Our packaging division sells end-of-line cells to warehouses and food packers, and buys in the robots for them. It wants a six-axis palletizing robot arm of our own make.

1. It carries 6 kg, gripper included, with the load's centre up to 150 mm out from the tool face and 80 mm off its axis.
2. Reach is 1,450 mm from the upright axis to the wrist centre, all the way round, since conveyor and pallets may stand on any side.
3. It moves eight cartons a minute between places 120 degrees apart, sixteen hours a day, and sets each within 2 mm of its taught place.
4. Mass is 250 kg at most, so that our installers' floor crane can lift it. The foot stays within 550 x 750 mm and bolts to a level floor.
5. The tool face follows ISO 9409-1-40-4-M6, to take our grippers.
6. Sealing is IP54, in halls between 5 and 45 °C.
7. It runs from our existing cabinet, which has six 400 V servo outputs, 24 V and an RS-485 line.
8. The gripper's air at 6 bar and eight signal wires must reach the upper arm, with nothing hanging outside on the way.
9. Every joint holds when the power fails. Service staff can free one joint at a time by hand, and no single fault may free another. After three months switched off, the arm still knows its position.
10. We plan 600 a year, at a making cost under 14,000 euros without the cabinet.
11. We have our own turning, milling, grinding, gear cutting, sheet metal, welding, painting and assembly. Suppliers cover castings of every kind, forgings, extrusions, plastic and rubber mouldings, heat treatment, circuit boards and catalogue drives.

---

**What the stretched arm asks**

The hardest case is the arm held straight out. I split the reach into 150 mm from the upright axis to the shoulder, 700 mm of lower arm and 600 mm of forearm. The tool face lies 65 mm beyond the wrist centre. With its offsets of 150 and 80 mm the load's centre is then up to 229 mm from the wrist centre, and 1,529 mm from the shoulder. My mass estimates, still to be weighed, are 15 kg for the lower arm, 28 for the upper arm, 8.5 for the elbow's reducer and 5 for the wrist. Holding then takes 9.81 x (15 x 0.35 + 28 x 0.75 + 8.5 x 0.7 + 5 x 1.3 + 6 x 1.529) = 470 Nm.

A 4.5 Nm servo through 116.5:1 at 92 % gives 482 Nm, and 1,206 Nm at its peak of 2.5 times. That is a thin margin for standing still, but palletizing rarely holds this pose. The controller limits the peak to 940 Nm, to spare a bearing. The waist gets the same drive and limit. With some 70 kg m² stretched out, again an estimate, it gains 940 / 70 = 13 rad/s² and reaches 150°/s in 0.2 s. A swing of 120° takes about 1 s. Two swings use 2 of the 7.5 s for each carton, and the rest is for lifting and gripping.

The elbow motor could sit at the shoulder and work through a rod. That rod would limit how far the forearm folds past the lower arm. Carried behind the elbow, the 3.1 kg motor costs only 3.1 x 9.81 x 0.59 = 18 Nm, so it goes there. The lower arm stands on one side only, and the elbow gets 310° of travel.

**Two heavy joints in one casting**

Axes 1 and 2 share one design of gear train: spur stages of 20:76, 17:76 and 14:96. Two stages would need 10.8:1 each, and the last wheel would be 14 x 10.8 x 2.5 = 378 mm across, in a waist case that is 296 mm across round its axis. Bought reducers for 1.2 kNm would be among the dearest items on the list. The cost aim therefore decides for our own gears, with each wheel and shaft made twice per arm.

Both trains sit in one sand-cast iron frame. Aluminium would be lighter. But the last mesh has its centres 137.5 mm apart, and an aluminium case 40 K warmer would spread them by 137.5 x 12e-6 x 40 = 0.066 mm more than the steel wheels grow. That adds 0.05 mm of play to the 0.06 mm I grind in. I keep the iron and pay for it in mass.

The base holds no gears, so it is cast in A356. Iron would be 1.5 times as stiff, but the base's crown is 25 mm thick. Taken as a round plate held at the skirt, it tilts by 0.00008 rad under the stretched arm's 560 Nm, which lowers the load by 0.14 mm. That sag comes back the same with each carton, so it is taught along with the place.

The gears are 16MnCr5, hobbed, case-hardened and ground. They run in oil, with sixteen hours a day in mind. The main shafts are hollow ductile iron in tapered roller bearings, 130 and 70 mm in the bore, preloaded through a shim. Motor 2 lies 224 mm below the shoulder's oil level, so both large motors are ordered with shaft seals.

A fixed stop at the waist would take (20 + 18) / 184 rad, about 12°, out of the circle. The 18 mm stop pin therefore tilts 15° either way when the waist's lug meets it, and a full turn remains. The lug pushes 79 mm above the pin's pivot, and the rim of the slot in the base holds it at 34 mm. The motor's full 1,206 Nm would press that rim with 1,206 / 0.184 x 79 / 34 = 15,200 N. The metal behind it sees about 17 MPa, but the edge can dent by 1.5 mm, which lets the arm 1° further. A hit at full speed carries 240 J and will bend the pin, so the base's hold on it is to be tested. A steel liner for the slot's rim has to be designed, and a bent pin must be replaced. Shoulder and elbow run against polyurethane buffers.

**An elbow too small for that gearbox**

The main wheel is 243 mm over its teeth, and the elbow housing is only 225 mm high. Here I do buy a reducer, a hollow cycloidal one of 36.57:1 with its own moment bearings. A 20:72 spur train drives it from a 2.4 Nm motor. That gives 237 Nm, against 9.81 x (28 x 0.05 + 5 x 0.6 + 6 x 0.829) = 92 Nm to hold. The peak of 593 Nm stays under the reducer's 662.

The lower arm is a cored A356 box with walls of 8 to 11 mm. At its narrowest, 80 x 77 mm, the full 1,206 Nm would give about 25 MPa. Die casting can't form this closed box, and 600 a year wouldn't repay the dies for the other housings. All the large castings are poured in sand.

**A thin wrist fed from behind**

Motors in the wrist would be simpler. Moving two of 1.25 kg out from the elbow adds 2.5 x 9.81 x 0.6 = 15 Nm at the shoulder, where 12 are left. They stay at the elbow and drive two concentric shafts through toothed belts, 20:72. In the wrist each shaft ends in a 12:36 bevel pair and a 17:72 spur train, 45.7:1 in all. One train tilts the wrist. The other turns the flange through a mitre pair.

The load's centre can lie 229 mm from the wrist centre, which asks 6 x 9.81 x 0.229 = 13.5 Nm. The roll axis gives 27 Nm and the bend axis 24. The flange needs 4.7 Nm and has 10.

The forearm tube turns in two angular-contact bearings 34 mm apart. Wrist and load put 9.81 x (5 x 0.43 + 6 x 0.664) / 0.034 = 1.8 kN on each.

**Cables through the joint axes**

One harness rises through the waist, the shoulder and the elbow. The bundle is at most 19 mm thick, or 20 where the hose wears its sleeve, and the pipes are 46 mm in the bore at the waist and shoulder, and 38 mm at the elbow. It lies loose across each joint and is tied between them. The phases use 500 V contacts, and the brakes have a connector module of their own. Air and signal lines end at two fittings on the elbow cover.

Every motor has a spring-applied brake. Opening one by hand takes its own button and an enabling button, held together. An axis button that sticks would free its joint as well, so a rotary switch that feeds one brake at a time must replace all six. Its circuit has to be worked out, and its room behind the connector plate, where the board lies only 8 mm away. Resolvers on the motors give the position. A 13 Ah battery at 3.3 mA keeps the turn counts for 3,900 hours, about five months. Board and battery come out through the window behind the connector plate.

**Putting it together**

The wheels of a gear train overlap, so its three shafts are meshed in a jig and slide into the frame as one. Covers and clamp rings follow, and the unit is set on the base and screwed to it from below. The wrist is built on a bench with its drive shafts. The lower arm goes on the shoulder, and the upper arm on the lower arm. Motors 1 and 2, the harness and the outer covers come last. The front belt comes off only after the rear one.

**Against the list**

- Payload: static torque is met on the other axes. The shoulder is to be tested, since it has under 3 % in hand and the masses are estimates.
- Reach: met, 150 + 700 + 600 = 1,450 mm, over a full turn.
- Eight cartons a minute: to be tested. Bend and turn at full speed in the adding sense would ask motor 6 for (400 + 460) / 6 x 45.7 = 6,550 rpm, above its 4,500, so the controller holds one back.
- Sixteen hours a day: to be tested. At peak torque the 6205 at the cover end of each output shaft can see nearly 10 kN, above its static rating of about 7.8, so the controller limits both joints to 7.8 / 10 x 1,206 = 940 Nm. The life of gears and bearings is still to be calculated.
- Placing within 2 mm: missed at full reach, to be tested nearer in. Gear play is 0.00069 rad at the waist, 1.2 mm at the load, and the wrist can add about 1 mm, so at full reach the worst sum just passes 2 mm. Each place must be taught and approached from the same side, to keep the play on one flank. That doesn't cure heat: from 5 to 45 °C the aluminium arm grows by 1,300 x 22e-6 x 40 = 1.1 mm. The controller needs a correction for it, not worked out yet. This is no arm for fine assembly.
- Mass: not shown, with 9 % in hand on estimates. It must be summed from the model's pieces, then weighed. With an iron base of 10.5 x 7.2 = 76 kg the arm would come to 275 kg against 250. A356 saves 10.5 x (7.2 - 2.7) = 47 kg and leaves 228. How far the base's skirt gives between its three bolts is to be tested.
- Foot: met, 484 x 648 mm on three M16 bolts.
- Tool face: met, with four M6 on a 40 mm circle, a 25 mm bore 6 mm deep and a 6 mm dowel hole.
- IP54 and 5 to 45 °C: to be tested. Lip seals, O-rings and gaskets close most joints. The foot's bottom plate has a 1 mm gasket too, since bare sheet on a milled ledge would let dust and spray in between its ten screws. Servo ratings usually hold to 40 °C, so the maker must state the shoulder motor's torque at 45.
- Cabinet supply: to be tested with the cabinet. The six 400 V outputs, 24 V and RS-485 have their pins. The brakes also need a service key, a RUN output and an ARMED input, and I must ask the packaging division whether the cabinet has them.
- Air and signals: to be tested. The hose, with its 10 bar unions, and eight wires run inside the arm, but the hose may rub at the rims of the waist's pipe. A leak could drop the carton, so 480 mm of it wear a braided sleeve there, held by shrink tube at both ends. The sleeve is listed with the hose, not drawn. It makes the bundle at most 20 mm thick in the 46 mm pipe.
- Holding and hand release: missed, to be tested once changed. The wrist brakes sit ahead of the belts, so a broken belt lets that axis go. Bend and turn each need two narrower belts side by side, either able to hold the axis alone. The pulleys leave 9.4 mm between their flanges, where two 6 mm belts need 12. Wider pulleys, longer shafts and new places for both motors have to be worked out. The shoulder's brake must hold 470 / 116.5 = 4.0 Nm, which its order doesn't specify yet.
- Three months off: to be tested. It is five by calculation, from an estimated current.
- 600 a year: served by sand castings, laser-cut sheet and shared gears.
- Cost: not costed, which must be done against the 14,000 euros before release. Our own gear trains and sand castings serve it.

The model below has neither the rotary switch, the double wrist belts nor the slot's steel liner, and all three hold up its release.

design.py (build123d, millimetres) builds the pieces and their assembly, and ends with product, the parts list, where each made piece names the folder of its shop programs. Its other words: bodies: what moves as one, the first standing still; joins: how the copies of a body hold; joints: a tree, each at 0 in the pose drawn; loops: pins that close a linkage; couples: gears, screws, belts and cables; followers: pushed along until they touch; order: each copy with the way it comes from, and how far; show: about six seconds of the product at work; stands: false if it is held, hung or bolted down; mounted: what a wall, door or bench holds; pushed: stays until it is moved on; carries: the load of its use; yearly: how many are made in a year; spec: the ratings, loads, sizes and flows of such a product; drives: what moves each axis; tools: tool points with their payload; harnesses: wires and cables with their ends, holds and runs, cut to length. Part 1 of 5:

FILE: design.py
"""Six-axis industrial arm: 6 kg payload, 1450 mm reach, 250 kg."""

import math
from collections import defaultdict, namedtuple
from contextlib import contextmanager
from functools import cache

from build123d import *


# A point across an axis is (y, z) for "X", (x, z) for "Y" and (x, y) for "Z". The arm reaches toward -x.
# An outline is a list of circles (u, v, radius) joined by tangents; a negative radius is a hollow corner.
Round = namedtuple("Round", "start outside inside edge", defaults=((), 0.5))  # steps (diameter, up to z); a pair of diameters is a cone
Gear = namedtuple("Gear", "module teeth shift", defaults=(0,))
Bevel = namedtuple("Bevel", "module teeth mate face shift")
Key = namedtuple("Key", "width height length in_shaft in_hub")
Pulley = namedtuple("Pulley", "teeth bore hub length flange_at_hub")
Cord = namedtuple("Cord", "path inset size")  # an O-ring whose middle runs that far inside an outline
Gasket = namedtuple("Gasket", "free fitted")
Motor = namedtuple("Motor", "name square flange stator brake length pilot circle screw shaft reach socket grams torque")
Plug = namedtuple("Plug", "name mouth depth insert pins", defaults=(0, ()))  # insert: the contact carrier of a round socket; pins: those of U, V, W, earth and the brake
Module = namedtuple("Module", "at length grid pitch pin cavity")  # a contact carrier in the power socket's frame; grid and pitch run along the frame and across it

# ---------------------------------------------------------------- axes and pose
SHOULDER = (-150, 486.5)
LOWER_ARM = 700
FOREARM = 600
FLANGE = 65
WAIST_TURN = 10
ARM_LEAN = 17
FOREARM_RISE = 21

# ---------------------------------------------------------------- fits and standard parts
TIGHT = 0.01  # bearing journals and seats, k6 and M7
PRESS = 0.03  # wheels on shafts
SLIP = 0.04  # pilots and spigots
SLIDING_SEAT = 0.01  # H7 or g6, for a bearing's second ring where no anvil reaches it
DIAMOND_HEAD, DIAMOND_LAND, DIAMOND_PLAY = 6, 1, 0.03  # an 8 mm diamond pin takes up 0.12 each way in the distance of two dowel holes, a 6 mm one 0.09
EDGE_BREAK = 0.4  # on the castings' cut edges that a hand meets
END_PLAY = 0.3  # behind one bearing of a gear shaft, so that closing the case never nips it
SHIM_SHEET = 0.5  # the shim that sets a bearing pair is picked from 0.2 to 1, once the stack is gauged
# Spur teeth are hobbed with stock, hardened, and ground thin by a gear grinder: a mesh has 0.04 to 0.06 of play, and bears centres 0.055 to 0.08 short.
# That is 2.4 arcmin on axes 1 and 2, 8 on axis 5 and 12 on axis 6; where a case's centres come out long, a thicker last pinion or idler is picked.
THINNING, MOST_THINNING = 0.02, 0.03  # of each spur tooth: a share of its module, and the limit
BEVEL_THINNING = 0.008  # bevel pairs are lapped, and set by shims
MOTOR_SHIFT, MOTOR_RING = 0.3, 3  # a pilot bore is so much wider, and the motor is pushed over to set its mesh; its O-ring is so much wider than the pilot
GROOVE = {1.5: (2, 1.2), 2: (3, 1.5)}  # O-ring cord: width and depth of its groove
THIN_GASKET, THICK_GASKET, FOAM_GASKET = Gasket(1, 0.8), Gasket(2, 1.6), Gasket(3, 2)  # under a flat lid, where two sizes or a cast face add up, where nothing pulls the joint shut
DRILL_POINT = math.tan(math.radians(20))
GAUGE_PIN, GAUGE_DEPTH, GAUGE_POINT = 4, 10, 1.1
PITCH = {3: 0.5, 4: 0.7, 5: 0.8, 6: 1, 8: 1.25, 10: 1.5, 12: 1.75, 16: 1.5}
CLEARANCE = {3: 3.4, 4: 4.5, 5: 5.5, 6: 6.6, 8: 9, 10: 11, 12: 13.5}
CAP_HEAD = {3: (5.5, 2.5), 4: (7, 3), 5: (8.5, 4), 6: (10, 5), 8: (13, 6), 10: (16, 8), 12: (18, 10)}  # ISO 4762: head, key
BUTTON_HEAD = {3: (5.7, 1.65, 2), 4: (7.6, 2.2, 2.5), 5: (9.5, 2.75, 3), 6: (10.5, 3.3, 4)}  # ISO 7380: head, height, key
BEARINGS = {  # bore, outside, width
    "6807": (35, 47, 7),
    "6000": (10, 26, 8), "6203": (17, 40, 12), "6205": (25, 52, 15), "6804": (20, 32, 7), "6904": (20, 37, 9),
    "3001": (12, 28, 12), "3002": (15, 32, 13), "71904": (20, 37, 9), "71816": (80, 100, 10),
    "32914": (70, 100, 20), "32926": (130, 180, 32)}
FLOATING = {"6203": 1.5, "6205": 1.5, "6804": 0.7}  # an outer ring that slides in its seat is held by its balls, in a track this deep
BEARING_GRADES = {"6807": ", clearance C3", "71816": ", 25 degrees, faces ground flush"}
TAPERED, RIB = ("32914", "32926"), 4  # the rollers bear on a rib of the inner ring
KEY_3, KEY_4, KEY_6, KEY_8 = Key(3, 3, 8, 1.8, 1.4), Key(4, 4, 10, 2.5, 1.8), Key(6, 6, 12, 3.5, 2.8), Key(8, 7, 16, 4, 3.3)  # DIN 6885 A
FLANGE_KEY = KEY_4._replace(length=25)
MOTOR_L = Motor("AC servo motor 1.4 kW 4.5 Nm 3000 rpm (4500 at most) 400 V 3.6 A with 24 V brake, resolver and shaft oil seal", 88, 12, 135, 178, 208, 70, 100, 6, 19, 28, 12, 6000, 4.5)
MOTOR_M = Motor("AC servo motor 750 W 2.4 Nm 3000 rpm (4500 at most) 400 V 2 A with 24 V brake and resolver", 80, 8, 105, 140, 162, 70, 90, 5, 19, 13, 12, 3100, 2.4)
MOTOR_S = Motor("AC servo motor 200 W 0.64 Nm 3000 rpm (4500 at most) 400 V 0.8 A with 24 V brake and resolver", 60, 7, 62, 90, 108, 50, 70, 4, 11, 30, 7, 1250, 0.64)
MOTOR_BOX, MOTOR_SOCKET = 80, 63  # reach of the large motors' connection box, and its sockets
BOX_SCREWS = [(-14, MOTOR_BOX - 10), (14, MOTOR_BOX - 10), (-14, 46)]


def polar(radius, angle, centre=(0, 0)):
    return centre[0] + radius * math.cos(math.radians(angle)), centre[1] + radius * math.sin(math.radians(angle))


def ring(diameter, count, first=0, centre=(0, 0)):
    return [polar(diameter / 2, first + 360 * k / count, centre) for k in range(count)]


def both(points):
    """The points and their mirror images in the first axis, in order round an outline."""
    return [*points, *[(p[0], -p[1], *p[2:]) for p in reversed(points)]]


def moved(points, by):
    return [(p[0] + by[0], p[1] + by[1], *p[2:]) for p in points]


def oblong(width, height, radius, centre=(0, 0)):
    return [(centre[0] + u * (width / 2 - radius), centre[1] + v * (height / 2 - radius), radius) for u, v in both([(-1, -1), (1, -1)])]


def tip(gear):
    return gear.module * (gear.teeth + 2 + 2 * gear.shift)


def apart(a, b):
    return a.module * (a.teeth + b.teeth) / 2


def corners(points):
    """The outline of a polygon whose corners (u, v, radius) are rounded."""
    circles = []
    for before, (u, v, radius), after in zip(points[-1:] + points[:-1], points, points[1:] + points[:1]):
        a, b = ((Vector(p[:2]) - Vector(u, v)).normalized() for p in (before, after))
        centre = Vector(u, v) + (a + b).normalized() * radius / math.sin(math.radians(a.get_angle(b)) / 2)
        circles.append((centre.X, centre.Y, math.copysign(radius, b.cross(a).Z)))
    return circles


def outline(circles, inset=0):
    """The closed wire round the circles, anticlockwise."""
    circles = [(u, v, r - inset) for u, v, r in circles]
    if len(circles) == 1:
        return Wire.make_circle(circles[0][2], Plane(circles[0][:2]))
    pairs = list(zip(circles, circles[1:] + circles[:1]))
    normals = [math.degrees(math.atan2(b[1] - a[1], b[0] - a[0]) - math.acos((a[2] - b[2]) / math.dist(a[:2], b[:2]))) for a, b in pairs]
    edges = []
    for (a, b), arrive, leave in zip(pairs, normals[-1:] + normals[:-1], normals):
        turn = (leave - arrive) % 360 - 360 * (a[2] < 0)
        edges.append(Edge.make_three_point_arc(*(polar(a[2], arrive + turn * t, a) for t in (0, 0.5, 1))))
        edges.append(Edge.make_line(polar(a[2], leave, a), polar(b[2], leave, b)))
    return Wire(edges)


def spaced(circles, inset, count, first=0.0):
    """Points evenly spaced round an outline."""
    wire = outline(circles, inset)
    return [(round(p.X, 1), round(p.Y, 1)) for p in (wire.position_at((k + first) / count) for k in range(count))]


# ---------------------------------------------------------------- gear unit of axes 1 and 2; z runs from the cover joint toward the motor
MOTOR_PINION, FIRST_WHEEL = Gear(1.25, 20), Gear(1.25, 76)
COUNTER_PINION, SECOND_WHEEL = Gear(1.5, 17), Gear(1.5, 76)
OUTPUT_PINION, MAIN_WHEEL = Gear(2.5, 14, 0.4), Gear(2.5, 96, -0.4)
SHAFT_END, RING_FACE, HUB_FACE, COVER_BOSS, COVER_BACK = -51, -46, -35, -22, -11
WHEEL_SEAT, WHEEL_TOP, SECOND_PLANE, FIRST_PLANE, CEILING, TAIL_SEAT, MOTOR_FACE = 15, 33, 36, 57, 74, 72, 100
TAIL_BACK, CAGE_ROOM, TAIL_SEAL, TAIL_END = TAIL_SEAT + 20, (93, 4), 104, 107  # the room is the 32914's housing abutment: bore, and depth for its cage
GREASE_SEAL, OIL_LEVEL = 58, 62  # at the waist: the seal under the grease-packed tail bearing, and the bath that the first mesh dips into
LIP_LEAD = 2  # that seal sits on the shaft, and its lip enters the frame over this lead-in
TAIL_BOSS, TAIL_BORE_END, TAIL_WALL = 116, MOTOR_FACE + 11, 8  # a boss under and on the waist case's top carries a full wall round the tail bearing and its seals
SPIGOT, SPIGOT_DEPTH, PIPE_WAY, PIPE_COLLAR, COLLAR_SEAT = 125, 3, 56, 62, 3
MAIN_SHAFT = Round(SHAFT_END, [(SPIGOT - 3 * SLIP, -32), (130 + PRESS, 0), (144, WHEEL_SEAT), (90 + 2 * TIGHT, WHEEL_TOP), (80, TAIL_SEAT), (70 + 2 * TIGHT, TAIL_BACK), (65, TAIL_END)],
                   [(PIPE_COLLAR + 1, SHAFT_END + COLLAR_SEAT), (52, TAIL_END)], 1)
MAIN_BLANK = Round(3, [(tip(MAIN_WHEEL), WHEEL_TOP)], [(208, WHEEL_SEAT), (90, WHEEL_TOP)])
OUTPUT_SHAFT = Round(-15, [(25 + TIGHT, 0), (30, 2), (tip(OUTPUT_PINION), 34), (30, SECOND_PLANE), (28 + PRESS, 55), (27.6, CEILING), (25 + TIGHT, 89)])
COUNTERSHAFT = Round(-12, [(17 + TIGHT, 0), (21, 35), (tip(COUNTER_PINION), 55), (21.5, FIRST_PLANE), (20 + PRESS, CEILING), (17 + TIGHT, 86)])
SECOND_BLANK = Round(0, [(tip(SECOND_WHEEL), 18)], [(28, 18)])
FIRST_BLANK = Round(0, [(tip(FIRST_WHEEL), 14)], [(20, 14)])
OUTPUT_KEY, COUNTER_KEY = SECOND_PLANE + 9, FIRST_PLANE + 7.5
PINION_BLANK = Round(-18, [(MOTOR_L.socket - 2 * TIGHT, 0), (tip(MOTOR_PINION), 16)])
PINION_PIN = 5  # cross pin, behind the end of the motor shaft
CLAMP_RING = Round(RING_FACE, [(222, HUB_FACE), (180 - 2 * SLIP, -32 - SHIM_SHEET)], [(150, RING_FACE + 8), (168, -32 - SHIM_SHEET)])  # the 32926's housing abutment, with 6 for its cage
MAIN_SEAT, MAIN_SHIM, RING_CORD = 180 + 3 * TIGHT, (179.5, 169), Cord([(0, 0, 94)], 0, 2)
MAIN_PIPE = Round(-68, [(51.5, SHAFT_END + 0.2), (PIPE_COLLAR, SHAFT_END + COLLAR_SEAT), (52.1, -20), (51.5, TAIL_END + 3)], [(46, TAIL_END + 3)], 1)  # its collar is shut in under the bolted link
SHAFT_SCREWS, SHAFT_DOWEL = ring(98, 12, 15), [polar(49, 0)]
WHEEL_SCREWS, WHEEL_DOWEL = ring(112, 8, 22.5), [polar(56, 90)]
RING_SCREWS = ring(204, 8, 22.5)
CASE_RIM, COVER_HUB = 20, 250
CASE_MOUTH, CASE_LIP, LIP_DEPTH = 22, 25, 12  # a lip is cast inside each rim and milled back, so that the O-ring's land ends at a machined edge
CAST_CEILING = CEILING + 1  # every cored wall stays 4 from the wheels
SYNC_ANGLE, SYNC_FACE, SYNC_HEIGHT, SYNC_PLATE, SYNC_SCREWS = 218, 127, -24, (34, 16), [(-10, 0), (10, 0)]  # the zero mark of the waist

# ---------------------------------------------------------------- frame
WAIST_JOINT, SHOULDER_JOINT = 197, 102  # the two cover joints: z and y
WAIST_CASE = [(0, 0, 148), (110, -45, 138)]
SHOULDER_CASE_NEAR, SHOULDER_BULGE, ROOM_FACE, ROOM_WALL = 35, 8, -97, 12
OUTPUT_BOSS, OUTPUT_BOSS_FACE = 68, 4  # the round boss over the output shaft's bearing
GUSSET_FACE = 88  # the far side of the gusset between the two cases
SHOULDER_RIB = [(-66, -60, 6), (-92, -178, 6)]  # from the hub to the seat of motor 2
Train = namedtuple("Train", "output counter motor")


def train(output, counter, motor):
    """The three shaft centres of a gear unit, from the direction of each step."""
    b = polar(apart(MAIN_WHEEL, OUTPUT_PINION), output)
    a = polar(apart(SECOND_WHEEL, COUNTER_PINION), counter, b)
    return Train(b, a, polar(apart(FIRST_WHEEL, MOTOR_PINION), motor, a))


WAIST_TRAIN, SHOULDER_TRAIN = train(-44.5, 39, 110), train(261, 256, 200)
SHOULDER_CASE = [(0, 0, 157), (-110, -112, 45), (*SHOULDER_TRAIN.counter, 76)]
WAIST_SCREWS, WAIST_DOWELS = spaced(WAIST_CASE, CASE_RIM / 2, 12, 0.3), spaced(WAIST_CASE, CASE_RIM / 2, 2, 0.3)
SHOULDER_SCREWS, SHOULDER_DOWELS = spaced(SHOULDER_CASE, CASE_RIM / 2, 12, 0.5), spaced(SHOULDER_CASE, CASE_RIM / 2, 2, 0.5)
WAIST_CORD, SHOULDER_CORD = (Cord(case, CASE_RIM - 2.7, 2) for case in (WAIST_CASE, SHOULDER_CASE))
CABLE_HOUSING = [(*SHOULDER, 86), (-138, 372, -20), (-102, 306, 16), (50, 304, 16), (50, 384, 16), (45, 424, -12), (17, 454, 16), (-8, 512, -30)]
SIDE_OPENING = [(x, max(z, 310), r) for x, z, r in CABLE_HOUSING]
HUB_ROOT = 101  # radius of the shoulder hub where it leaves the case
SIDE_SCREWS = [polar(80, 125, SHOULDER), polar(80, 47, SHOULDER), (12, 465), (60, 345), (-54, 300), (-112, 368), polar(80, 218, SHOULDER)]
SIDE_BOSSES, SIDE_COVER = [(-187, 523), (-98, 521), (-143, 437), (-190, 452)], 6
LIFTING_EYE, EYE_RADIUS, EYE_HOLE, EYE_PLATE = (14, 600), 35, 38, (60, 80)
WAIST_PLUG, WAIST_PLUG_FACE, WAIST_FILLER, FILLER_FACE = (12, 213), -170, (76, 66), 99
PLUG_BOSS, PLUG_SEAT, PLUG_SINK = 29, 23, 2  # each plug's seal lies on a spot face
SHOULDER_DRAIN = [(-22, -245)]
LEVEL_PLUG, LEVEL_FACE = (62, SHOULDER[1]), 12  # the shoulder is filled up to its axis, so that both main bearings dip
# A lug under the lower arm meets a buffer 2 degrees past each end of the shoulder's range; each buffer stands on a lug of the shoulder cover.
SHOULDER_STOPS, STOP_RADIUS, STOP_SPREAD = [(242, 1), (-2, -1)], 146, 28  # the arm's direction and sense; the buffer's axis is a tangent so far ahead
BUFFER_SIZE, BUFFER_STUD, BUFFER_SEAT, COVER_LUG = 40, 16, 10, (114, 168, 36, -61)  # the lug's inner and outer radius, thickness and top
SHOULDER_BUFFER = Round(-BUFFER_STUD, [(10, 0), (BUFFER_SIZE, BUFFER_SIZE)], edge=1)
GROMMETS, GROMMET_HOLE = [((-56, 352), 66), ((-50, 335), -118)], 32  # (y, z) and the wall's x, for motors 1 and 2; their plugs pass the hole
FRAME_BRACKET, FRAME_EARTH, FRAME_SEAT = (-28, 398), (-62, 360), SHOULDER_CASE_NEAR - 5

# ---------------------------------------------------------------- base
BASE_PLAN = [(-4, 0, 242), (146, -180, 48), (146, 180, 48)]
BASE_RIM, BASE_CROWN, BASE_NECK = 88, 108, 190
BASE_TOP = WAIST_JOINT + SHAFT_END + SPIGOT_DEPTH
BOX_END, BOX_SLOPE, BOX_EAVE, BOX_TOP = 402, 28, 125, 147
FRONT_BOLT, SIDE_BOLTS, FLOOR_HOLE = (-223, 0), both([(152, -196)]), 18.5  # M16 floor bolts
FRONT_SEAT, SIDE_SEAT, FRONT_ARCH = 42, 28, 22
FRONT_POCKET = [(*FRONT_BOLT, 19), (-270, 0, 19)]
SIDE_POCKETS = [[(u, v, 28), (u + 10, v * 1.3, 28)] for u, v in SIDE_BOLTS]
ARCH_PLAN = [(*FRONT_BOLT, 13), (-270, 0, 13)]
HATCH, HATCH_DEPTH, HATCH_LEDGE, SHEET = [(0, 0, 204), (352, -84, 24), (352, 84, 24)], 7, 14, 2
HATCH_SCREWS = spaced(HATCH, 8, 10, 0.3)
BASE_PLUGS, BASE_PLUG_SEAT = both([(52, -214)]), 78
BASE_PAD = oblong(32, 16, 4, (94, -208))  # a low pad beside the near plug
STOP_PIN_X, STOP_PIVOT, PIVOT_END, STOP_FLOOR, STOP_TOP, STOP_TILT = -184, 72, -167, 58, 106, 15
PIVOT_SET = (PIVOT_END - 4, 0)  # the set screw that holds the pivot
STOP_SLOT = both([(STOP_PIN_X, -9, 9.5)])
STOP_PIN = Round(-10, [(18, 100)], edge=1)
STOP_LUG = [(142, 0, 10), (12 - STOP_PIN_X, 0, 10)]  # on the waist cover
PANEL = Plane((BOX_END, 0, 0), x_dir=(0, 1, 0), z_dir=Vector(1, 0, 0).rotate(Axis.Y, -BOX_SLOPE)).location * Pos(0, 84, 3)
PANEL_SIZE, PANEL_WINDOW, PANEL_SHEET = (228, 102), (200, 76), 4
PANEL_SCREWS = both([(-107, -44), (0, -44.5), (107, -44)])
POWER_AT, SIGNAL_AT, USER_AT, AIR_AT = (48, 17), (-22, 17), (-56, 17), (-84, 17)
POWER_SCREWS = [(POWER_AT[0] + u, POWER_AT[1] + v) for u, v in both([(-41.5, -16), (41.5, -16)])]  # housing size 10 B: 83 x 32
POWER_CUTOUT = (65, 35)  # housing size 10 B
MODULE_BAY, MODULE_WIDTH, MODULE_BACK, MODULE_FLOOR, MODULE_FACE = 14.7, 34.2, -15, 14, 22  # Han-Modular hinged frame 10 B, with three bays
MOTOR_MODULE = Module(-MODULE_BAY / 2, 29.3, (4, 5), (7, 6.2), 2.5, 4.5)  # Han EEE, in two bays: 16 A 500 V
BRAKE_MODULE = Module(MODULE_BAY, 14.6, (3, 4), (4.5, 6), 1.6, 3.4)  # Han DD, in one bay: 10 A 250 V
POWER_EARTH = (-26, 0)  # the terminal of the frame's leading earth contact
BUTTON_ROW, BUTTONS = -21, [-60 + 20 * k for k in range(7)]  # one for each axis, and the enabling button
BRAKE_BOARD, BRAKE_HOLES, BRAKE_GAP = (190, 30), [(u, 0) for u in (-70, -30, 30, 70)], 8
GUARD_SIZE, GUARD_SHEET, GUARD_SCREWS = (170, 26), 5, [(-78, 0), (78, 0)]  # the buttons lie 4 under its face
SMB_BOARD, SMB_HOLES, BOARD = (120, 64), both([(-37.5, -22), (37.5, -22)]), 1.6
SMB_INPUTS = (-51, -22.5, -7.5, 7.5, 22.5, 51)  # the resolver sockets along its lower edge
RACK_FACE, SMB_AT, BATTERY_AT, BATTERY_EARS = 235, (-38, 74), (62, 89), [(-26, 0), (26, 0)]  # board and battery face the connector plate's window, through which they are changed
RACK_SCREWS = {3: moved(SMB_HOLES, SMB_AT), 5: moved(BATTERY_EARS, BATTERY_AT)}
RACK_RIB, RACK_BOSS, RACK_BOSS_WALL = (18, 10), 15, 2.5  # each rib meets the ceiling at 0.8 of its thickness; each boss runs on past its tap drill's point
BASE_BRACKET, BASE_BRACKET_SEAT, BOX_BOSS = (105, -28), 72, 116
BAR_AT, BAR_SIZE, BAR_SCREWS, BAR_WAYS = (178, 0), 10, [(0, -42), (0, 42)], [7 * k - 31.5 for k in range(10)]  # the earth bar
EARTH_SPOT, SPOT_DEPTH, EARTH_THREAD = 14, 1.5, 7.5  # each earth seat is spot-faced, and masked against the paint

# ---------------------------------------------------------------- lower arm; z runs from the shoulder to the elbow
ARM_FACE, ARM_PARTING, ARM_WALL, ARM_FLOOR = 150, 200, 8, 170
ARM_ROWS = [  # z, x0, x1, y0, y1
    (20, -76, 62, 163, 236), (110, -77, 57, 166, 245), (210, -72, 52, 167, 250), (340, -59, 46, 161, 248), (470, -47, 39, 154, 238), (580, -43, 37, 153, 230), (680, -46, 40, 154, 222)]
ARM_HUBS = [(0, 168, 126, 246), (LOWER_ARM, 138, 102, 228)]  # z, outside, room, far face
ARM_PAD, ARM_PAD_ROOT, ARM_PAD_FACE = [(173, 550, 8), (ARM_PARTING, 548, 8), (ARM_PARTING, 600, 8), (173, 598, 8)], -38, -48  # a long pad on the front, under the elbow
ARM_LUG = (173, 128)  # root and top of the shoulder's stop lug
ARM_BOSS, ARM_BOSS_FACE = (-45, 195), 164
CORE_HOLE, CORE_RECESS, CORE_AT, CORE_SEAT = 62, 74, (-7, 352), 167
CORE_BOSS = CORE_RECESS + 2 * ARM_WALL  # inside the beam: it carries a full wall round the plug's recess
ARM_BRACKET, ARM_EARTH, ARM_BRACKET_SEAT = (-24, CORE_AT[1]), (3, 337), 233
CORE_PLUG = Round(-6, [(CORE_HOLE + 0.1, 0), (CORE_RECESS - 3, 2)], [(54, -1), (0, 2)])
SHOULDER_CAP, ELBOW_CAP = (Round(-3, [(room - 2, 0), (outside - 6, 4), ((room, room - 30), 9)], [(room - 10, 1), (room - 34, 5), (0, 9)]) for _, outside, room, _ in ARM_HUBS)
CAP_SCREWS = [ring((outside + room) / 2, 4, 45) for _, outside, room, _ in ARM_HUBS]

# ---------------------------------------------------------------- elbow; the origin is where axes 3 and 4 cross
ELBOW_IDLER, ELBOW_WHEEL, REDUCER_RATIO = Gear(1.25, 46), Gear(1.25, 72), 1390 / 38
ELBOW_LINE = -15
IDLER_3 = polar(apart(ELBOW_WHEEL, ELBOW_IDLER), ELBOW_LINE)
MOTOR_3 = polar(apart(ELBOW_IDLER, MOTOR_PINION), ELBOW_LINE, IDLER_3)
PLATE_FACE, SIDE_FACE, ELBOW_PLANE, GEAR_FLOOR, SIDE_BACK, REDUCER_FACE = 58, 70, 72, 89, 100, 112
REDUCER_PILOT, REDUCER_FLANGE, CARRIER, SLEEVE, REDUCER_BORE = 140, 181, 110, 55, 43  # size 27C
REDUCER_SCREWS, CARRIER_SCREWS, CARRIER_DOWEL = ring(166, 12), ring(82, 8, 22.5), [polar(41, 0)]
ELBOW_POCKET = [(0, 0, 60), (*IDLER_3, 35), (*MOTOR_3, 19)]
ELBOW_CORD, REDUCER_CORD = Cord(ELBOW_POCKET, -2.8, 1.5), Cord([(0, 0, 73.25)], 0, 1.5)
# Grease goes in at the motor's pinion, passes the gears and the reducer, and comes out at a plug that is screwed into the carrier, under the elbow cap.
ELBOW_INLET, ELBOW_OUTLET, REDUCER_WINDOWS = [polar(107, ELBOW_LINE - 7)], [polar(41, 180)], ring(82, 6)
ELBOW_PLATE = [(0, 0, 76), *[(*polar(48, ELBOW_LINE + turn, MOTOR_3), 12) for turn in (-52, 52)]]
PLATE_SCREWS = [*[polar(69, ELBOW_LINE + a) for a in (70, 140, 220, 290)], *[polar(86, ELBOW_LINE + a) for a in (-37, 37)]]
PLATE_DOWELS = [polar(69, ELBOW_LINE + a) for a in (105, 255)]
ELBOW_BRACKET, ELBOW_PILLAR, ELBOW_EARTH = (40, -21), 50, (48, -48)
# A lug on the back of the elbow housing carries a buffer on each flank; a wedge on the lower arm's horn meets them 1 degree past the ends of the elbow's range.
# At full speed and peak torque a buffer gives 7 mm under 18 kN, which is 50 MPa in the lug, and 80 in wedge and horn.
ELBOW_STOP, ELBOW_STOP_ANGLE = (132, 126), 24  # the buffers' axis (x, y), and the angle between the two arms
ELBOW_LUG, WEDGE_TOP, HORN_ROOT, HORN_TOP = (44, 36, 148), 106, (27, 58), 166  # the lug's length, thickness and top; where the horn leaves the hub (x, z)
ELBOW_BUFFER = Round(-12, [(8, 0), (BUFFER_SIZE, 25)], edge=1)
IDLER_JOURNAL = Round(SIDE_FACE, [(24, ELBOW_PLANE), (20 + TIGHT, ELBOW_PLANE + 8.8)])  # one piece with the plate, since both tooth forces bear on it: 960 N at the peak
ELBOW_BLANK = Round(0, [(tip(ELBOW_WHEEL), 12)], [(SLEEVE, 12)])
CARRIER_FACE, ELBOW_WAY, ELBOW_COLLAR = ARM_FACE + SPIGOT_DEPTH, 46, 51
PIPE_SEAL = (42, 55, 8)  # it runs on the pipe, which is the grease room's inner wall
ELBOW_PIPE = Round(52, [(PIPE_SEAL[0], 138), (REDUCER_BORE + PRESS, CARRIER_FACE), (ELBOW_COLLAR, CARRIER_FACE + COLLAR_SEAT - 0.2), (ELBOW_WAY - 2, 168)], [(38, 168)], 0.8)  # its collar is shut in under the lower arm
COVER_FRONT, COVER_FACE, COVER_SEAT, COVER_BULGE, COVER_WALL = -110, -88, -80, -118, 4.5
COVER_RIM = SIDE_FACE - THICK_GASKET.fitted  # rim and screw seats are milled in one set-up, on the cover as on the housing
COVER_ROWS = [  # y, and the corners (x, z) of the angular cover there
    (SIDE_FACE, [(-150, -117), (60, -119), (141, -112), (177, 5), (140, 76), (30, 106), (-150, 91)]),
    (-58, [(-150, -113), (45, -113), (144, -97), (172, 4), (135, 72), (28, 102), (-150, 87)]),
    (COVER_BULGE, [(-150, -72), (35, -84), (142, -86), (168, 2), (124, 60), (14, 80), (-150, 53)])]
COVER_SCREWS, COVER_REAR_SCREWS = [(-104, 60), (-104, -8), (-104, -82)], [(112, -102), (112, 70)]
COVER_MOUNTS = [(-66, 57), (-9, 58), (-37, 8)]
COVER_RIB, COVER_RIB_ROWS = 22, [(SIDE_FACE, -119.5, -0.5), (-62, -113, 1.8)]  # the step across the underside: x, and y, z, inset
USER_OUT, AIR_OUT = (66, 58), (108, 46)

# ---------------------------------------------------------------- axis 4 and the wrist drives, along x
ROLL_PINION, ROLL_FIRST, ROLL_COUNTER, ROLL_WHEEL = Gear(1, 14, 0.4), Gear(1, 90, -0.4), Gear(1.25, 13, 0.4), Gear(1.25, 96, -0.4)
COUNTER_4 = polar(apart(ROLL_WHEEL, ROLL_COUNTER), -51)
MOTOR_4 = polar(apart(ROLL_FIRST, ROLL_PINION), 201.5, COUNTER_4)
BELT_PITCH, BELT_CENTRES, SMALL_PULLEY, LARGE_PULLEY = 3, 52.5, 20, 72  # HTD 255-3M-9
MOTOR_5, MOTOR_6 = polar(BELT_CENTRES, 148), polar(BELT_CENTRES, 69)
BELT_5, BELT_6, PULLEY_WIDTH = -87, -74, 11
BEND_PULLEY, TURN_PULLEY = Pulley(LARGE_PULLEY, 20, 36, 20, True), Pulley(LARGE_PULLEY, 12, 25, 22, False)  # keyed, and clamped by their slit hubs
BEND_KEY, TURN_KEY = BELT_5 - 4, BELT_6 + 15
HUB_SLIT, HUB_SCREW, HUB_SEAT = 1, 3, 4.5  # the clamp screw lies so far outside the bore, and its head so far from the slit's middle
PULLEY_PIN = 19  # the motor pulleys are bonded and cross-pinned, so far from their toothed end
BEND_MOTOR_PULLEY, TURN_MOTOR_PULLEY = (Pulley(SMALL_PULLEY, MOTOR_S.shaft + 2 * TIGHT, 18, PULLEY_PIN + 4, at_hub) for at_hub in (True, False))
NOSE_FACE, CASE_FRONT, ROLL_FLOOR, BULKHEAD, BULKHEAD_BACK, PAD_FACE, MOTOR_4_FACE = -190, -152, -139, -112, -99, -96, -83
BELT_PLATE, BELT_MOTOR_FACE = -62, -57
FRONT_BEARING, REAR_BEARING, WHEEL_FACE, WRIST_JOINT = -187, -153, -143, -450
# The tube ends short of the roll wheel, whose screws therefore clamp both inner rings; the bearings stand back to back, and their tight fits preload them.
TUBE_END, ROLL_RELIEF = WHEEL_FACE - 0.8, 0.06  # the outer spacer is about so much shorter: it is ground to suit the seated rings, for a preload of 600 N
NOSE_BORE, ROLL_DATUM = 100 - 4 * TIGHT, 93  # the rings stay tight when 40 K warmer; the smaller bore ties their seat to the countershaft's
ROLL_CASE = corners([(-88, -93, 14), (-58, -114, 20), (100, -117, 30), (100, 94, 30), (-58, 90, 20), (-88, 73, 14)])
BULKHEAD_PLAN = corners([(COVER_SEAT, -89, 6), (-54, -107, 10), (80, -110, 6), (80, 86, 6), (-54, 83, 10), (COVER_SEAT, 68, 6)])
PLINTH, PLINTH_HEIGHT = corners([(BULKHEAD - 8, -111, 3), (-79, -111, 3), (-79, 87, 3), (BULKHEAD - 8, 87, 3)]), 2  # left as cast round the bulkhead when the side is milled
ROLL_POCKET, NOSE = [(0, 0, 63), (*MOTOR_4, 14), (*COUNTER_4, 47)], 164
ROLL_CORD, NOSE_CORD, WRIST_CORD = Cord(ROLL_POCKET, -3.2, 1.5), Cord([(0, 0, 56)], 0, 2), Cord([(0, 0, 45.75)], 0, 1.5)
ROLL_PORTS = [(-126, -68), (-126, 54)]  # grease in at the first wheel, and out across the room
ROLL_SCREWS, ROLL_DOWELS = [(-68, -72), (-70, 52), (0, 74), (50, 70), (-72, -32)], [(-60, -52), (66, 44)]
ROLL_FRONT_SCREW, ROLL_FRONT_SEAT = [(82, -97)], -130  # from the front, since the side wall hides this corner from behind
PILLARS = [(-52, -20), (-32, 70), (44, 6)]
BELT_TAKE_UP = 2  # the plate with both motors shifts so far every way on its pillars, which tensions each belt by itself
BELT_PLAN = corners([(-77, -30, 10), (52, -30, 14), (52, 81, 6), (-42, 81, 10), (-77, 59, 6)])
NOSE_SCREWS, TUBE_SCREWS, TUBE_DOWEL = ring(148, 6, 10), ring(64, 8), [polar(32, 22.5)]
ROLL_PAD = -97  # the rounded block under the nose, which carries the zero of axis 4
NOSE_CAP = Round(-220, [((124, 134), -208), ((134, NOSE), -198), (NOSE, NOSE_FACE), (100 - 2 * SLIP, FRONT_BEARING - SHIM_SHEET)], [(110, -208), (92, FRONT_BEARING - SHIM_SHEET)])
NOSE_SEAT, NOSE_SHIM = -197, (99.5, 93)  # the shim is picked so that the cap nips the outer rings by 0.05
SEAL_TRACK = Round(FRONT_BEARING - 35, [(90, FRONT_BEARING)], [(80, FRONT_BEARING)], 1)
FOREARM_TUBE = Round(WRIST_JOINT, [(120, -433), ((120, 98), -418), ((98, 118), -226), (118, SEAL_TRACK.start), (80 + 2 * PRESS, FRONT_BEARING), (80 + TIGHT, TUBE_END)], [(86, -440), (88, -250), (50, TUBE_END)])
SPACER_LENGTH = REAR_BEARING - FRONT_BEARING - BEARINGS["71816"][2]
OUTER_SPACER, INNER_SPACER = (Round(0, [(outside, length)], [(inside, length)], 0.3) for outside, inside, length in ((99.8, 92, SPACER_LENGTH - ROLL_RELIEF), (86, 80.2, SPACER_LENGTH)))
DRIVE_SHOULDER, DRIVE_FLOAT = -104, 1  # the outer drive shaft is located in the wrist; its rear bearing slides in the roll wheel as the tube grows, and has this room
ROLL_BLANK = Round(WHEEL_FACE - 7, [(50 + PRESS, WHEEL_FACE), (86, -137), (tip(ROLL_WHEEL), -125), (40, -97)], [(26, DRIVE_SHOULDER - DRIVE_FLOAT), (32 + SLIDING_SEAT, -97)])
ROLL_SHAFT = Round(ROLL_FLOOR - 8, [(10 - SLIDING_SEAT, ROLL_FLOOR), (13.5, -138), (tip(ROLL_COUNTER), -124), (14, -123), (12 + PRESS, BULKHEAD), (10 + TIGHT, BULKHEAD + 8)])
ROLL_FIRST_BLANK = Round(0, [(tip(ROLL_FIRST), 9)], [(12, 9)])
ROLL_PLANE, ROLL_KEY = -123, -118
ROLL_PINION_BLANK = Round(-12, [(MOTOR_S.socket - 2 * TIGHT, 0), (tip(ROLL_PINION), 11)], edge=0.3)

# ---------------------------------------------------------------- wrist; the origin is the wrist centre
WRIST_PINION, WRIST_WHEEL, BEND_IDLER, TURN_IDLER = Gear(1, 17), Gear(1, 72), Gear(1, 66), Gear(1, 50)
BEVEL_PINION, BEVEL_WHEEL, MITRE = Bevel(2, 12, 36, 9, 0.25), Bevel(2, 36, 12, 9, -0.25), Bevel(2, 15, 15, 6, 0)
IDLER_5, IDLER_6 = apart(WRIST_WHEEL, BEND_IDLER), apart(WRIST_WHEEL, TURN_IDLER)
CROSS_5, CROSS_6 = IDLER_5 + apart(BEND_IDLER, WRIST_PINION), IDLER_6 + apart(TURN_IDLER, WRIST_PINION)
WRIST_BACK, WRIST_COLLAR, WRIST_FLANGE = FOREARM + WRIST_JOINT, 140, 120
FORK, FORK_BACK, EAR_FLOOR, EAR_PLANE, EAR_FACE = 27, 52, 38, 39, 49
WRIST_PROFILE = [(0, 0, 47), (62, -242.5, -200), (140, -38, 6), (140, 38, 6), (62, 242.5, -200)]
WRIST_ENVELOPE = [(0, -50), (72, -50), (70, 20), (66, 80), (59, 122), (58, 145), (0, 145)]
EAR_POCKET, EAR_RIM = [(0, 0, 38.5), (IDLER_5, -0.5, 35), (114, 0, 19), (IDLER_5, 0.5, 35)], 6.5
EAR_SCREWS = [(-42, 0), *both([(-8, -41.2), (40, -40.2), (96, -30.7)]), (136.2, 0)]
EAR_COVER, EAR_TONGUE, TONGUE = 53, 58, [(0, 0, 20), (100, 0, 13)]
EAR_RECESS = [(0, 0, 13.5), (IDLER_5, 0, 13.5)]
BEVEL_ROOM, BEVEL_FLOOR = oblong(48, 76, 11), 56.5
WINDOW_AT, WINDOW_FACE = (99, 0), -41  # under the bevel room: the press's anvil goes in here, and both meshes are seen
WINDOW, WRIST_LID, LID_SCREWS = oblong(54, 28, 7, WINDOW_AT), oblong(66, 72, 6, WINDOW_AT), both([(WINDOW_AT[0] + u, -30) for u in (-24, 24)])
LID_LAND = oblong(68, 130, 11, WINDOW_AT)
WRIST_SCREWS, HOLDER_SCREWS, WRIST_DOWEL = both([(-18, -50), (18, -50)]), both([(-32, -13), (32, -13)]), [(0, 52)]
KEEPER = 17.2  # from a cross shaft to the screw whose washer keeps its bearing in
HOLDER = Round(WRIST_BACK - 2, [(85.9, 156), (44, 166)], [(32 - TIGHT, 163), (26, 166)])
TILT_HALF, TILT_DRUM, TILT_NOSE, NOSE_END, TRUNNION_FOOT = 26, 35, 51, -48, 19
TILT_PROFILE = [(0, 0, TILT_DRUM), (-27.5, 37, -11), (-35.8, 25.8, 0.2), (-35.8, -25.8, 0.2), (-27.5, -37, -11)]
TILT_SCREWS, TILT_DOWEL, SEAL_CAP_SCREWS = ring(24, 5), [polar(12, 36)], ring(44, 4, 45)
EAR_BORE, TILT_SHIM, TILT_PLAY = 47 - 2 * TIGHT, (40, 35.2), 0.03  # the shim is picked to leave the pivots this play; 40 K of warming take up the play and the fit
TILT_BLANK = Round(24, [(35 - SLIP, 31), (35 + TIGHT, EAR_FLOOR + SHIM_SHEET + TILT_PLAY), (tip(WRIST_WHEEL), 48)])
TRUNNION = Round(TRUNNION_FOOT, [(35 + 2 * TIGHT, EAR_FLOOR), (38, 38.8)], [(28 - TIGHT, 37), (22, 38.8)], 0.3)
TURN_BLANK = Round(37, [(20, 39.5), (tip(WRIST_WHEEL), 48)], [(12 - TIGHT, 48)], 0.3)
CROSS_SHAFT = Round(12.5, [(12 + TIGHT, EAR_FLOOR), (14.4, EAR_PLANE), (tip(WRIST_PINION), 48)], edge=0.3)
CROSS_KEY, MITRE_KEY, FLANGE_KEY_AT, MITRE_END = 18.4, 42.1, 34.5, 48
RAM_HOLES = ring(31, 3, 60)  # in the turn wheel: three pins of the press reach the trunnion through them
IDLER_SEAT, IDLER_RISE = 24, 1.5  # the wrist's idlers carry both tooth forces, so their pins stand on a wide foot
IDLER_PIN = Round(-9, [(IDLER_SEAT + 2 * PRESS, IDLER_RISE), (20 + TIGHT, IDLER_RISE + 9)], edge=0.3)
BEND_IDLER_BLANK, TURN_IDLER_BLANK, ELBOW_IDLER_BLANK = (
    Round(-1, [(tip(gear), top)], [(33, 0), (37 - 2 * TIGHT, top)], 0.3) for gear, top in ((BEND_IDLER, 9), (TURN_IDLER, 9), (ELBOW_IDLER, 10)))
MITRE_SPACER = Round(0, [(16, 6)], [(12.2, 6)], 0.3)  # faced to the length that sets the mitre gears' mesh
FLANGE_SPACER, JOURNAL_SPACER = (Round(0, [(outside, 9)], [(inside, 9)], 0.3) for outside, inside in ((36.8, 32), (25, 20.2)))
FLANGE_SHIM = (36.5, 31)
SEAL_CAP = Round(46 + SHIM_SHEET, [(37 - 2 * SLIP, -NOSE_END), (TILT_NOSE, 52), (37, 55)], [(30, 51), (32, 55)], 0.3)
TOOL_FLANGE = Round(TRUNNION_FOOT + 0.2, [(20 + TIGHT, 46), (25, 56), (50, FLANGE)], [(12, MITRE_END), (18, FLANGE - 6), (25, FLANGE)])  # ISO 9409-1-40-4-M6
TOOL_SCREWS, TOOL_DOWEL = ring(40, 4, 45), [polar(20, 90)]  # ISO 9409-1-40-4-M6
HUB_5_END, STEM_6_END, SHAFT_PIN, HUB_PINS = 183, 204, 195, 170  # along the wrist's x
OUTER_SHAFT = Round(163 - FOREARM, [(24, DRIVE_SHOULDER), (20 + TIGHT, BELT_5 + PULLEY_WIDTH)], [(15, HUB_5_END + 2 - FOREARM), (14, BELT_5 + 1), (15, BELT_5 + PULLEY_WIDTH)], 0.3)
INNER_SHAFT = Round(HUB_5_END + 1.05 - FOREARM, [(13, BELT_5), (12 - SLIP, BELT_6 + TURN_PULLEY.length)], edge=0.3)
BRACKET, TIE_SLOTS, TIE_SLOT = dict(width=16, heel=8, foot=16, height=44, radius=2), (26, 38), (8, 3)
TRUNNION_SET, BELT_BACK = 22.5, 0.76

# ---------------------------------------------------------------- small bought parts
END_WASHER, IDLER_WASHER, KEEPER_WASHER, PILLAR_WASHER, TOOTHED_WASHER, SHIM, THRUST_WASHER = (
    Round(0, [(outside, thick)], [(inside, thick)], 0) for inside, outside, thick in ((4.3, 16, 1.5), (5.3, 25, 1.5), (3.2, 9, 0.8), (5.3, 15, 2), (5.3, 10, 0.6), (12.1, 18, 2.5), (8.1, 14, 1)))
BORE_CAP = Round(0, [(18.7, 4)], [(15, 2.8), (0, 4)], 0.3)
FLANGED_BUSH, PLAIN_BUSH = Round(-8, [(10 + PRESS, 0), (13, 1)], [(8, 1)], 0.2), Round(-10, [(15 + PRESS, 0)], [(12, 0)], 0.2)
BLANKING_PLUG = Round(-12, [(12, 0), (30, 12)], edge=2)
GROMMET = Round(-12, [(GROMMET_HOLE + 0.4, 0), (GROMMET_HOLE + 6, 3)], [(10, 3)])
ROUND_SOCKET = Round(-16, [(20, 0), (32, 3), (26, 14)], [(0, 4), (20, 14)])
AIR_UNION = Round(-18, [(14, 0), (24, 4), (16, 12)], [(4, 2), (8, 12)])
BUTTON_CAP = Round(-PANEL_SHEET - 2.8, [(4, -PANEL_SHEET), (10.9, 0), (13, 1)], edge=0.3)
M17_POWER, MINI_FIT = Plug("M17 7", [(0, 0, 10.7)], 10, 14, (1, 2, 3, 7, 5, 6)), Plug("Mini-Fit 2x4", oblong(18.5, 10.1, 0.3), 9, pins=(1, 2, 5, 6, 4, 8))  # 630 V 14 A, and 600 V 9 A

M12_SIGNAL, MICRO_FIT = Plug("M12 12", [(0, 0, 7.7)], 9, 8), Plug("Micro-Fit 2x5", oblong(16.4, 7.4, 0.3), 6)


# ================================================================ features
def station(axis, point, at, way=1):
    """A place on a line along the axis, with its z pointing that way."""
    u, v = point
    origin, x_dir, z_dir = {"X": ((at, u, v), (0, 1, 0), (way, 0, 0)), "Y": ((u, at, v), (1, 0, 0), (0, way, 0)), "Z": ((u, v, at), (1, 0, 0), (0, 0, way))}[axis]
    return Plane(origin, x_dir, z_dir).location


def across(axis, at):
    return {"X": Plane.YZ.offset(at), "Y": Plane.XZ.offset(-at), "Z": Plane.XY.offset(at)}[axis]


def half_section(points):
    """The face in the XZ plane through points (radius, z)."""
    return Face(Wire.make_polygon([(r, 0, z) for r, z in points]))


def lathe_points(shape):
    """The half section (radius, z) of a turned piece, with a lead-in on every outer corner."""
    def side(steps):
        z, points = shape.start, []
        for d, end in steps:
            first, last = d if isinstance(d, tuple) else (d, d)
            points += [(first / 2, z), (last / 2, end)]
            z = end
        return points
    raw = side(shape.outside) + side(shape.inside or [(0, shape.outside[-1][1])])[::-1]
    raw = [Vector(p) for p, q in zip(raw, raw[1:] + raw[:1]) if p != q]
    points = []
    for before, p, after in zip(raw[-1:] + raw[:-1], raw, raw[1:] + raw[:1]):
        a, b = before - p, after - p
        size = min(shape.edge, 0.4 * a.length, 0.4 * b.length)
        square = p.X > 0 and b.cross(a).Z > 0 and abs(a.dot(b)) < 1e-6
        if square and abs(a.X + b.X) < 0.8:  # a low step is a ramp
            points.append(p + Vector(0, math.copysign(min(1, 0.4 * abs(a.Y + b.Y)), a.Y + b.Y)))
        else:
            points += [p + a.normalized() * size, p + b.normalized() * size] if square and size > 0.15 else [p]
    return [(p.X, p.Y) for p in points]


def section_of(shape):
    return half_section(lathe_points(shape))


def lofted(axis, rows, rounded=0):
    """A body through outlines (at, circles, inset); the edge of the last one is rounded."""
    with BuildPart() as body:
        loft([across(axis, at) * Face(outline(circles, inset)) for at, circles, inset in rows], ruled=True)
        if rounded:
            fillet(body.faces().sort_by(getattr(Axis, axis))[-1 if rows[-1][0] > rows[0][0] else 0].edges(), rounded)
    return body.part


def slab(axis, circles, root, top, rounded=0, draft=1.5, inset=0):
    """An outline drawn from root to top with foundry draft."""
    return lofted(axis, [(root, circles, inset), (top, circles, inset + abs(top - root) * math.tan(math.radians(draft)))], rounded)


def boss(axis, point, diameter, root, top, rounded=0, draft=2):
    """A round boss with that diameter at its top."""
    height = abs(top - root)
    with BuildPart() as body:
        revolve(half_section([(0, 0), (diameter / 2 + height * math.tan(math.radians(draft)), 0), (diameter / 2, height), (0, height)]), Axis.Z)
        if rounded:
            fillet(body.faces().sort_by(Axis.Z)[-1].edges(), rounded)
    return station(axis, point, root, math.copysign(1, top - root)) * body.part


def prism(axis, circles, start, end, inset=0, mode=Mode.ADD):
    extrude(across(axis, start) * Face(outline(circles, inset)), end - start, dir=getattr(Axis, axis).direction, mode=mode)


def sink(axis, points, mouth, end, profile, frame):
    cutter = Solid.revolve(half_section(profile), 360, Axis.Z)
    add([frame * station(axis, p, mouth, math.copysign(1, end - mouth)) * cutter for p in points], mode=Mode.SUBTRACT)


def bore(axis, points, diameter, mouth, end, frame=Location(), pointed=False):
    """Plain holes from mouth to end."""
    r, depth = diameter / 2, abs(end - mouth)
    sink(axis, points, mouth, end, [(0, 0), (r, 0), (r, depth), (0, depth + pointed * r * DRILL_POINT)], frame)


def seat(axis, points, diameter, mouth, end, frame=Location(), lead=0.5):
    """Bores that fit something, with a lead-in."""
    r, depth = diameter / 2, abs(end - mouth)
    sink(axis, points, mouth, end, [(0, 0), (r + lead, 0), (r, lead), (r, depth), (0, depth)], frame)


def dowel_hole(axis, points, diameter, mouth, end, frame=Location()):
    """Blind reamed holes, with a lead-in and the drill's point."""
    r, depth = diameter / 2, abs(end - mouth)
    sink(axis, points, mouth, end, [(0, 0), (r + 0.3, 0), (r, 0.3), (r, depth), (r - 0.1, depth), (r - 0.1, depth + 1), (0, depth + 1 + (r - 0.1) * DRILL_POINT)], frame)


def diamond_hole(axis, points, diameter, mouth, way):
    """For a diamond pin's head: blind, so that the pin is shut in."""
    dowel_hole(axis, points, diameter, mouth, mouth + way * (DIAMOND_HEAD + 0.5))


def tapped(axis, points, size, mouth, end, frame=Location()):
    """Blind threads from mouth to end; the tap drill goes two pitches deeper."""
    r, core, depth = size / 2, (size - PITCH[size]) / 2, abs(end - mouth)
    drilled = depth + 2 * PITCH[size]
    sink(axis, points, mouth, end, [(0, 0), (r, 0), (r, depth), (core, depth), (core, drilled), (0, drilled + core * DRILL_POINT)], frame)


def bearing_seat(axis, point, name, mouth, floor, frame=Location(), play=-TIGHT):
    """A blind seat whose shoulder touches the outer ring only."""
    inside, outside, _ = BEARINGS[name]
    seat(axis, [point], outside + play, mouth, floor, frame)
    bore(axis, [point], round((inside + 2 * outside) / 3), floor, floor + math.copysign(1, floor - mouth), frame)


def earth_seat(axis, points, face, way):
    floor = face + way * SPOT_DEPTH
    bore(axis, points, EARTH_SPOT, face, floor)
    tapped(axis, points, 5, floor, floor + way * EARTH_THREAD)


def groove(axis, cord, mouth, way):
    """The groove for an O-ring, sunk that way into a flat face."""
    width, depth = GROOVE[cord.size]
    band = Face(outline(cord.path, cord.inset - width / 2), [outline(cord.path, cord.inset + width / 2)])
    extrude(across(axis, mouth) * band, way * depth, dir=getattr(Axis, axis).direction, mode=Mode.SUBTRACT)


def thinning(gear):
    return min(THINNING * gear.module, MOST_THINNING)


def half_tooth(module, teeth, shift, thinner, radius):
    """Half the angle that a 20 degree involute tooth takes up at a radius."""
    pressure = math.radians(20)
    roll = math.acos(min(1, module * teeth / 2 * math.cos(pressure) / radius))
    return math.degrees((math.pi / 2 + 2 * shift * math.tan(pressure) - thinner / module) / teeth + math.tan(pressure) - pressure - math.tan(roll) + roll)


def cut_teeth(gear, start, end):
    """Spur teeth between two heights; the first tooth lies on +x."""
    outer = tip(gear) / 2 + 0.05
    root = tip(gear) / 2 - 2.25 * gear.module
    foot = max(root, gear.module * gear.teeth / 2 * math.cos(math.radians(20)))
    steps = 4 if gear.teeth < 60 else 2  # two arcs to a flank, or one, follow the involute within 0.01
    flank = [(r, half_tooth(*gear, thinning(gear), r)) for r in (foot + (outer - foot) * (k / steps) ** 1.5 for k in range(steps + 1))]
    pitch = 360 / gear.teeth
    with BuildSketch(Plane.XY.offset(start), mode=Mode.PRIVATE) as gap:
        with BuildLine():
            left, right = [polar(r, a) for r, a in flank], [polar(r, pitch - a) for r, a in flank]
            for k in range(0, steps, 2):
                ThreePointArc(*left[k:k + 3])
                ThreePointArc(*right[k:k + 3])
            Polyline(left[-1], polar(outer + 1, pitch / 2), right[-1])
            Polyline(left[0], *([polar(root, flank[0][1]), polar(root, pitch - flank[0][1])] if foot > root else []), right[0])
        make_face()
    cutter = Solid.extrude(gap.sketch.face(), (0, 0, end - start))
    add([Rot(Z=pitch * k) * cutter for k in range(gear.teeth)], mode=Mode.SUBTRACT, clean=False)


def key_seat(key, diameter, at):
    """The seat of a parallel key on the +x side of a shaft."""
    reach = (key.length - key.width) / 2
    prism("X", [(0, at - reach, key.width / 2), (0, at + reach, key.width / 2)], diameter / 2 - key.in_shaft, diameter / 2 + 0.1, mode=Mode.SUBTRACT)


def keyway(key, diameter, start, end):
    with Locations((0, 0, start)):
        Box(diameter / 2 + key.in_hub, key.width, end - start, align=(Align.MIN, Align.CENTER, Align.MIN), mode=Mode.SUBTRACT)


def bevel_point(gear, height, size=1.0, beside=0.0):
    """A point that stands so high above the pitch cone at the large end, scaled toward the apex at the origin."""
    cone = math.atan2(gear.teeth, gear.mate)
    return Vector(gear.module * gear.teeth / 2 + height * math.cos(cone), beside, height * math.sin(cone) - gear.module * gear.mate / 2) * size


def bevel_heights(gear):
    """Root and tip above the pitch cone, and the scale of the small end."""
    return gear.module * (gear.shift - 1.05), gear.module * (gear.shift + 0.85), 1 - 2 * gear.face / (gear.module * math.hypot(gear.teeth, gear.mate))


def bevel_flank(gear, count=6):
    """Points (height, half width) up one side of a tooth gap at the large end."""
    teeth = gear.teeth / math.cos(math.atan2(gear.teeth, gear.mate))
    pitch, (root, top, _) = gear.module * teeth / 2, bevel_heights(gear)
    radii = [pitch + root + (top + 0.5 - root) * k / (count - 1) for k in range(count)]
    return [(u - pitch, v) for u, v in (polar(r, 180 / teeth - half_tooth(gear.module, teeth, gear.shift, BEVEL_THINNING, r)) for r in radii)]


def bevel_blank(gear, start, stem, back, inside=()):
    """A turned bevel blank: the stem's steps, a back of that diameter, the back cone and the face cone."""
    root, top, small = bevel_heights(gear)
    heel, crown, toe = bevel_point(gear, root - 0.5), bevel_point(gear, top), bevel_point(gear, top, small)
    rim = [((back, 2 * heel.X), heel.Z), ((2 * heel.X, 2 * crown.X), crown.Z), ((2 * crown.X, 2 * toe.X), toe.Z)]
    return Round(start, stem + rim, [(d, min(z, toe.Z)) for d, z in inside], 0.3)


def cut_bevel_teeth(gear):
    flank, sections = bevel_flank(gear), []
    for size in (1.08, bevel_heights(gear)[2] - 0.14):
        left, right = ([bevel_point(gear, h, size, side * w) for h, w in flank] for side in (1, -1))
        sections.append(Wire([Edge.make_spline(left), Edge.make_line(left[-1], right[-1]), Edge.make_spline(right[::-1]), Edge.make_line(right[0], left[0])]))
    cutter = Solid.make_loft(sections, ruled=True)
    add([Rot(Z=360 * (k + 0.5) / gear.teeth) * cutter for k in range(gear.teeth)], mode=Mode.SUBTRACT, clean=False)


# ================================================================ frames of the links
BASE = Rot(Z=-WAIST_TURN)
WAIST_UNIT = Pos(0, 0, WAIST_JOINT)
SHOULDER_UNIT = station("Y", SHOULDER, SHOULDER_JOINT, -1)
LOWER = Pos(SHOULDER[0], 0, SHOULDER[1]) * Rot(Y=ARM_LEAN)
UPPER = LOWER * Pos(0, 0, LOWER_ARM) * Rot(Y=FOREARM_RISE - ARM_LEAN)
WRIST = UPPER * Pos(-FOREARM, 0, 0)
CENTRE = (0, 0)
BUFFER_SEATS = [Rot(Z=angle + way * STOP_SPREAD) * Pos(STOP_RADIUS, way * BUFFER_SEAT) * Rot(X=way) * station("Y", (0, COVER_BOSS - BUFFER_SIZE / 2 - 0.5), 0, -way)
                for angle, way in SHOULDER_STOPS]  # square to the lugs' draft
ELBOW_BUFFER_SEATS = [Pos(*ELBOW_STOP, way * ELBOW_LUG[1] / 2) * Rot(X=-way) * station("Z", CENTRE, 0, way) for way in (1, -1)]
SYNC_SEAT = Rot(Z=SYNC_ANGLE) * Pos(SYNC_FACE, 0) * Rot(Y=1) * station("X", (0, SYNC_HEIGHT), 0)

# Each axis is at zero when a two-pin gauge drops into a reamed hole on each side of its joint; on axis 6 the flange's dowel hole is the second.
GAUGE_HOLES = {  # each starts 2 above the surface
    "Base": [Rot(Z=SYNC_ANGLE) * station("X", (0, BASE_TOP - 11), BASE_NECK / 2 + 3, -1)],
    "Waist cover": [SYNC_SEAT * station("Z", CENTRE, 2, -1)],
    "Shoulder cover": [station("X", (0, HUB_FACE + 9), -COVER_HUB / 2)],
    "Lower arm": [station("X", (ARM_FACE + 11, 0), -ARM_HUBS[0][1] / 2 - 1), station("Z", (0, ARM_FACE + 11), LOWER_ARM + HORN_TOP + 2, -1)],
    "Elbow housing": [station("Z", (0, SIDE_FACE + 11), 105, -1)],
    "Roll case": [station("Z", (NOSE_FACE + 16, 0), ROLL_PAD - 2)],
    "Forearm tube": [station("Y", (0, SEAL_TRACK.start - 12), -61)],
    "Wrist housing": [station("Z", (0, (FORK + EAR_FLOOR) / 2), WRIST_PROFILE[0][2] + 2, -1)],
    "Tilt body": [station("Z", CENTRE, TILT_DRUM + 2, -1)]}


def gauge_holes(piece):
    r = GAUGE_PIN / 2
    for place in GAUGE_HOLES[piece]:
        sink("Z", [CENTRE], 0, GAUGE_DEPTH, [(0, 0), (r, 0), (r, GAUGE_DEPTH), (0, GAUGE_DEPTH + GAUGE_POINT)], place)


def motor_screws(motor, centre, turn=0):
    return ring(motor.circle, 4, 45 + turn, centre)


# ================================================================ base
def box_plan(z, front, shoulder, half, end_half, back=0):
    return corners(both([(front, -half, 18), (shoulder, -half, 30), (BOX_END - z * math.tan(math.radians(BOX_SLOPE)) - back, -end_half, 14)]))


BOX_FOOT = box_plan(0, 128, 184, 218, 124)


@cache
def base_skin():
    with BuildPart() as skin:
        add(slab("Z", BASE_PLAN, 0, BASE_RIM, rounded=12, draft=2))
        revolve(half_section([(0, 80), (224, 80), (222, BASE_RIM + 1), (BASE_NECK / 2 + 14, BASE_CROWN), (BASE_NECK / 2 + 2, BASE_CROWN + 10), (BASE_NECK / 2, BASE_TOP), (0, BASE_TOP)]), Axis.Z)
        add(lofted("Z", [(0, BOX_FOOT, 0), (BOX_EAVE, box_plan(BOX_EAVE, 140, 192, 198, 122), 0), (BOX_TOP, box_plan(BOX_TOP, 152, 190, 168, 112, 22), 0)], rounded=8))
        for angle in (152, 208):
            add(Rot(Z=angle) * lofted("Z", [(85, [(80, 0, 13), (186, 0, 13)], 0), (BASE_TOP - 2, [(80, 0, 7), (108, 0, 7)], 0)], rounded=3))
        add(slab("Z", BASE_PAD, BASE_RIM - 4, BASE_RIM + 4, rounded=1.5, draft=5))
        add(lofted("Z", [(84, STOP_SLOT, -26), (STOP_TOP, STOP_SLOT, -11)], rounded=3))
        add(PANEL * lofted("Z", [(-8, oblong(PANEL_SIZE[0] + 8, PANEL_SIZE[1] + 20, 8, (0, -10)), 0), (0, oblong(*PANEL_SIZE, 8), 0)]))
        add([slab("Z", pocket, floor + 2, BOX_TOP + 1, draft=-1.5) for pocket, floor in zip([FRONT_POCKET, *SIDE_POCKETS], (FRONT_SEAT, SIDE_SEAT, SIDE_SEAT))], mode=Mode.SUBTRACT)
    return skin.part
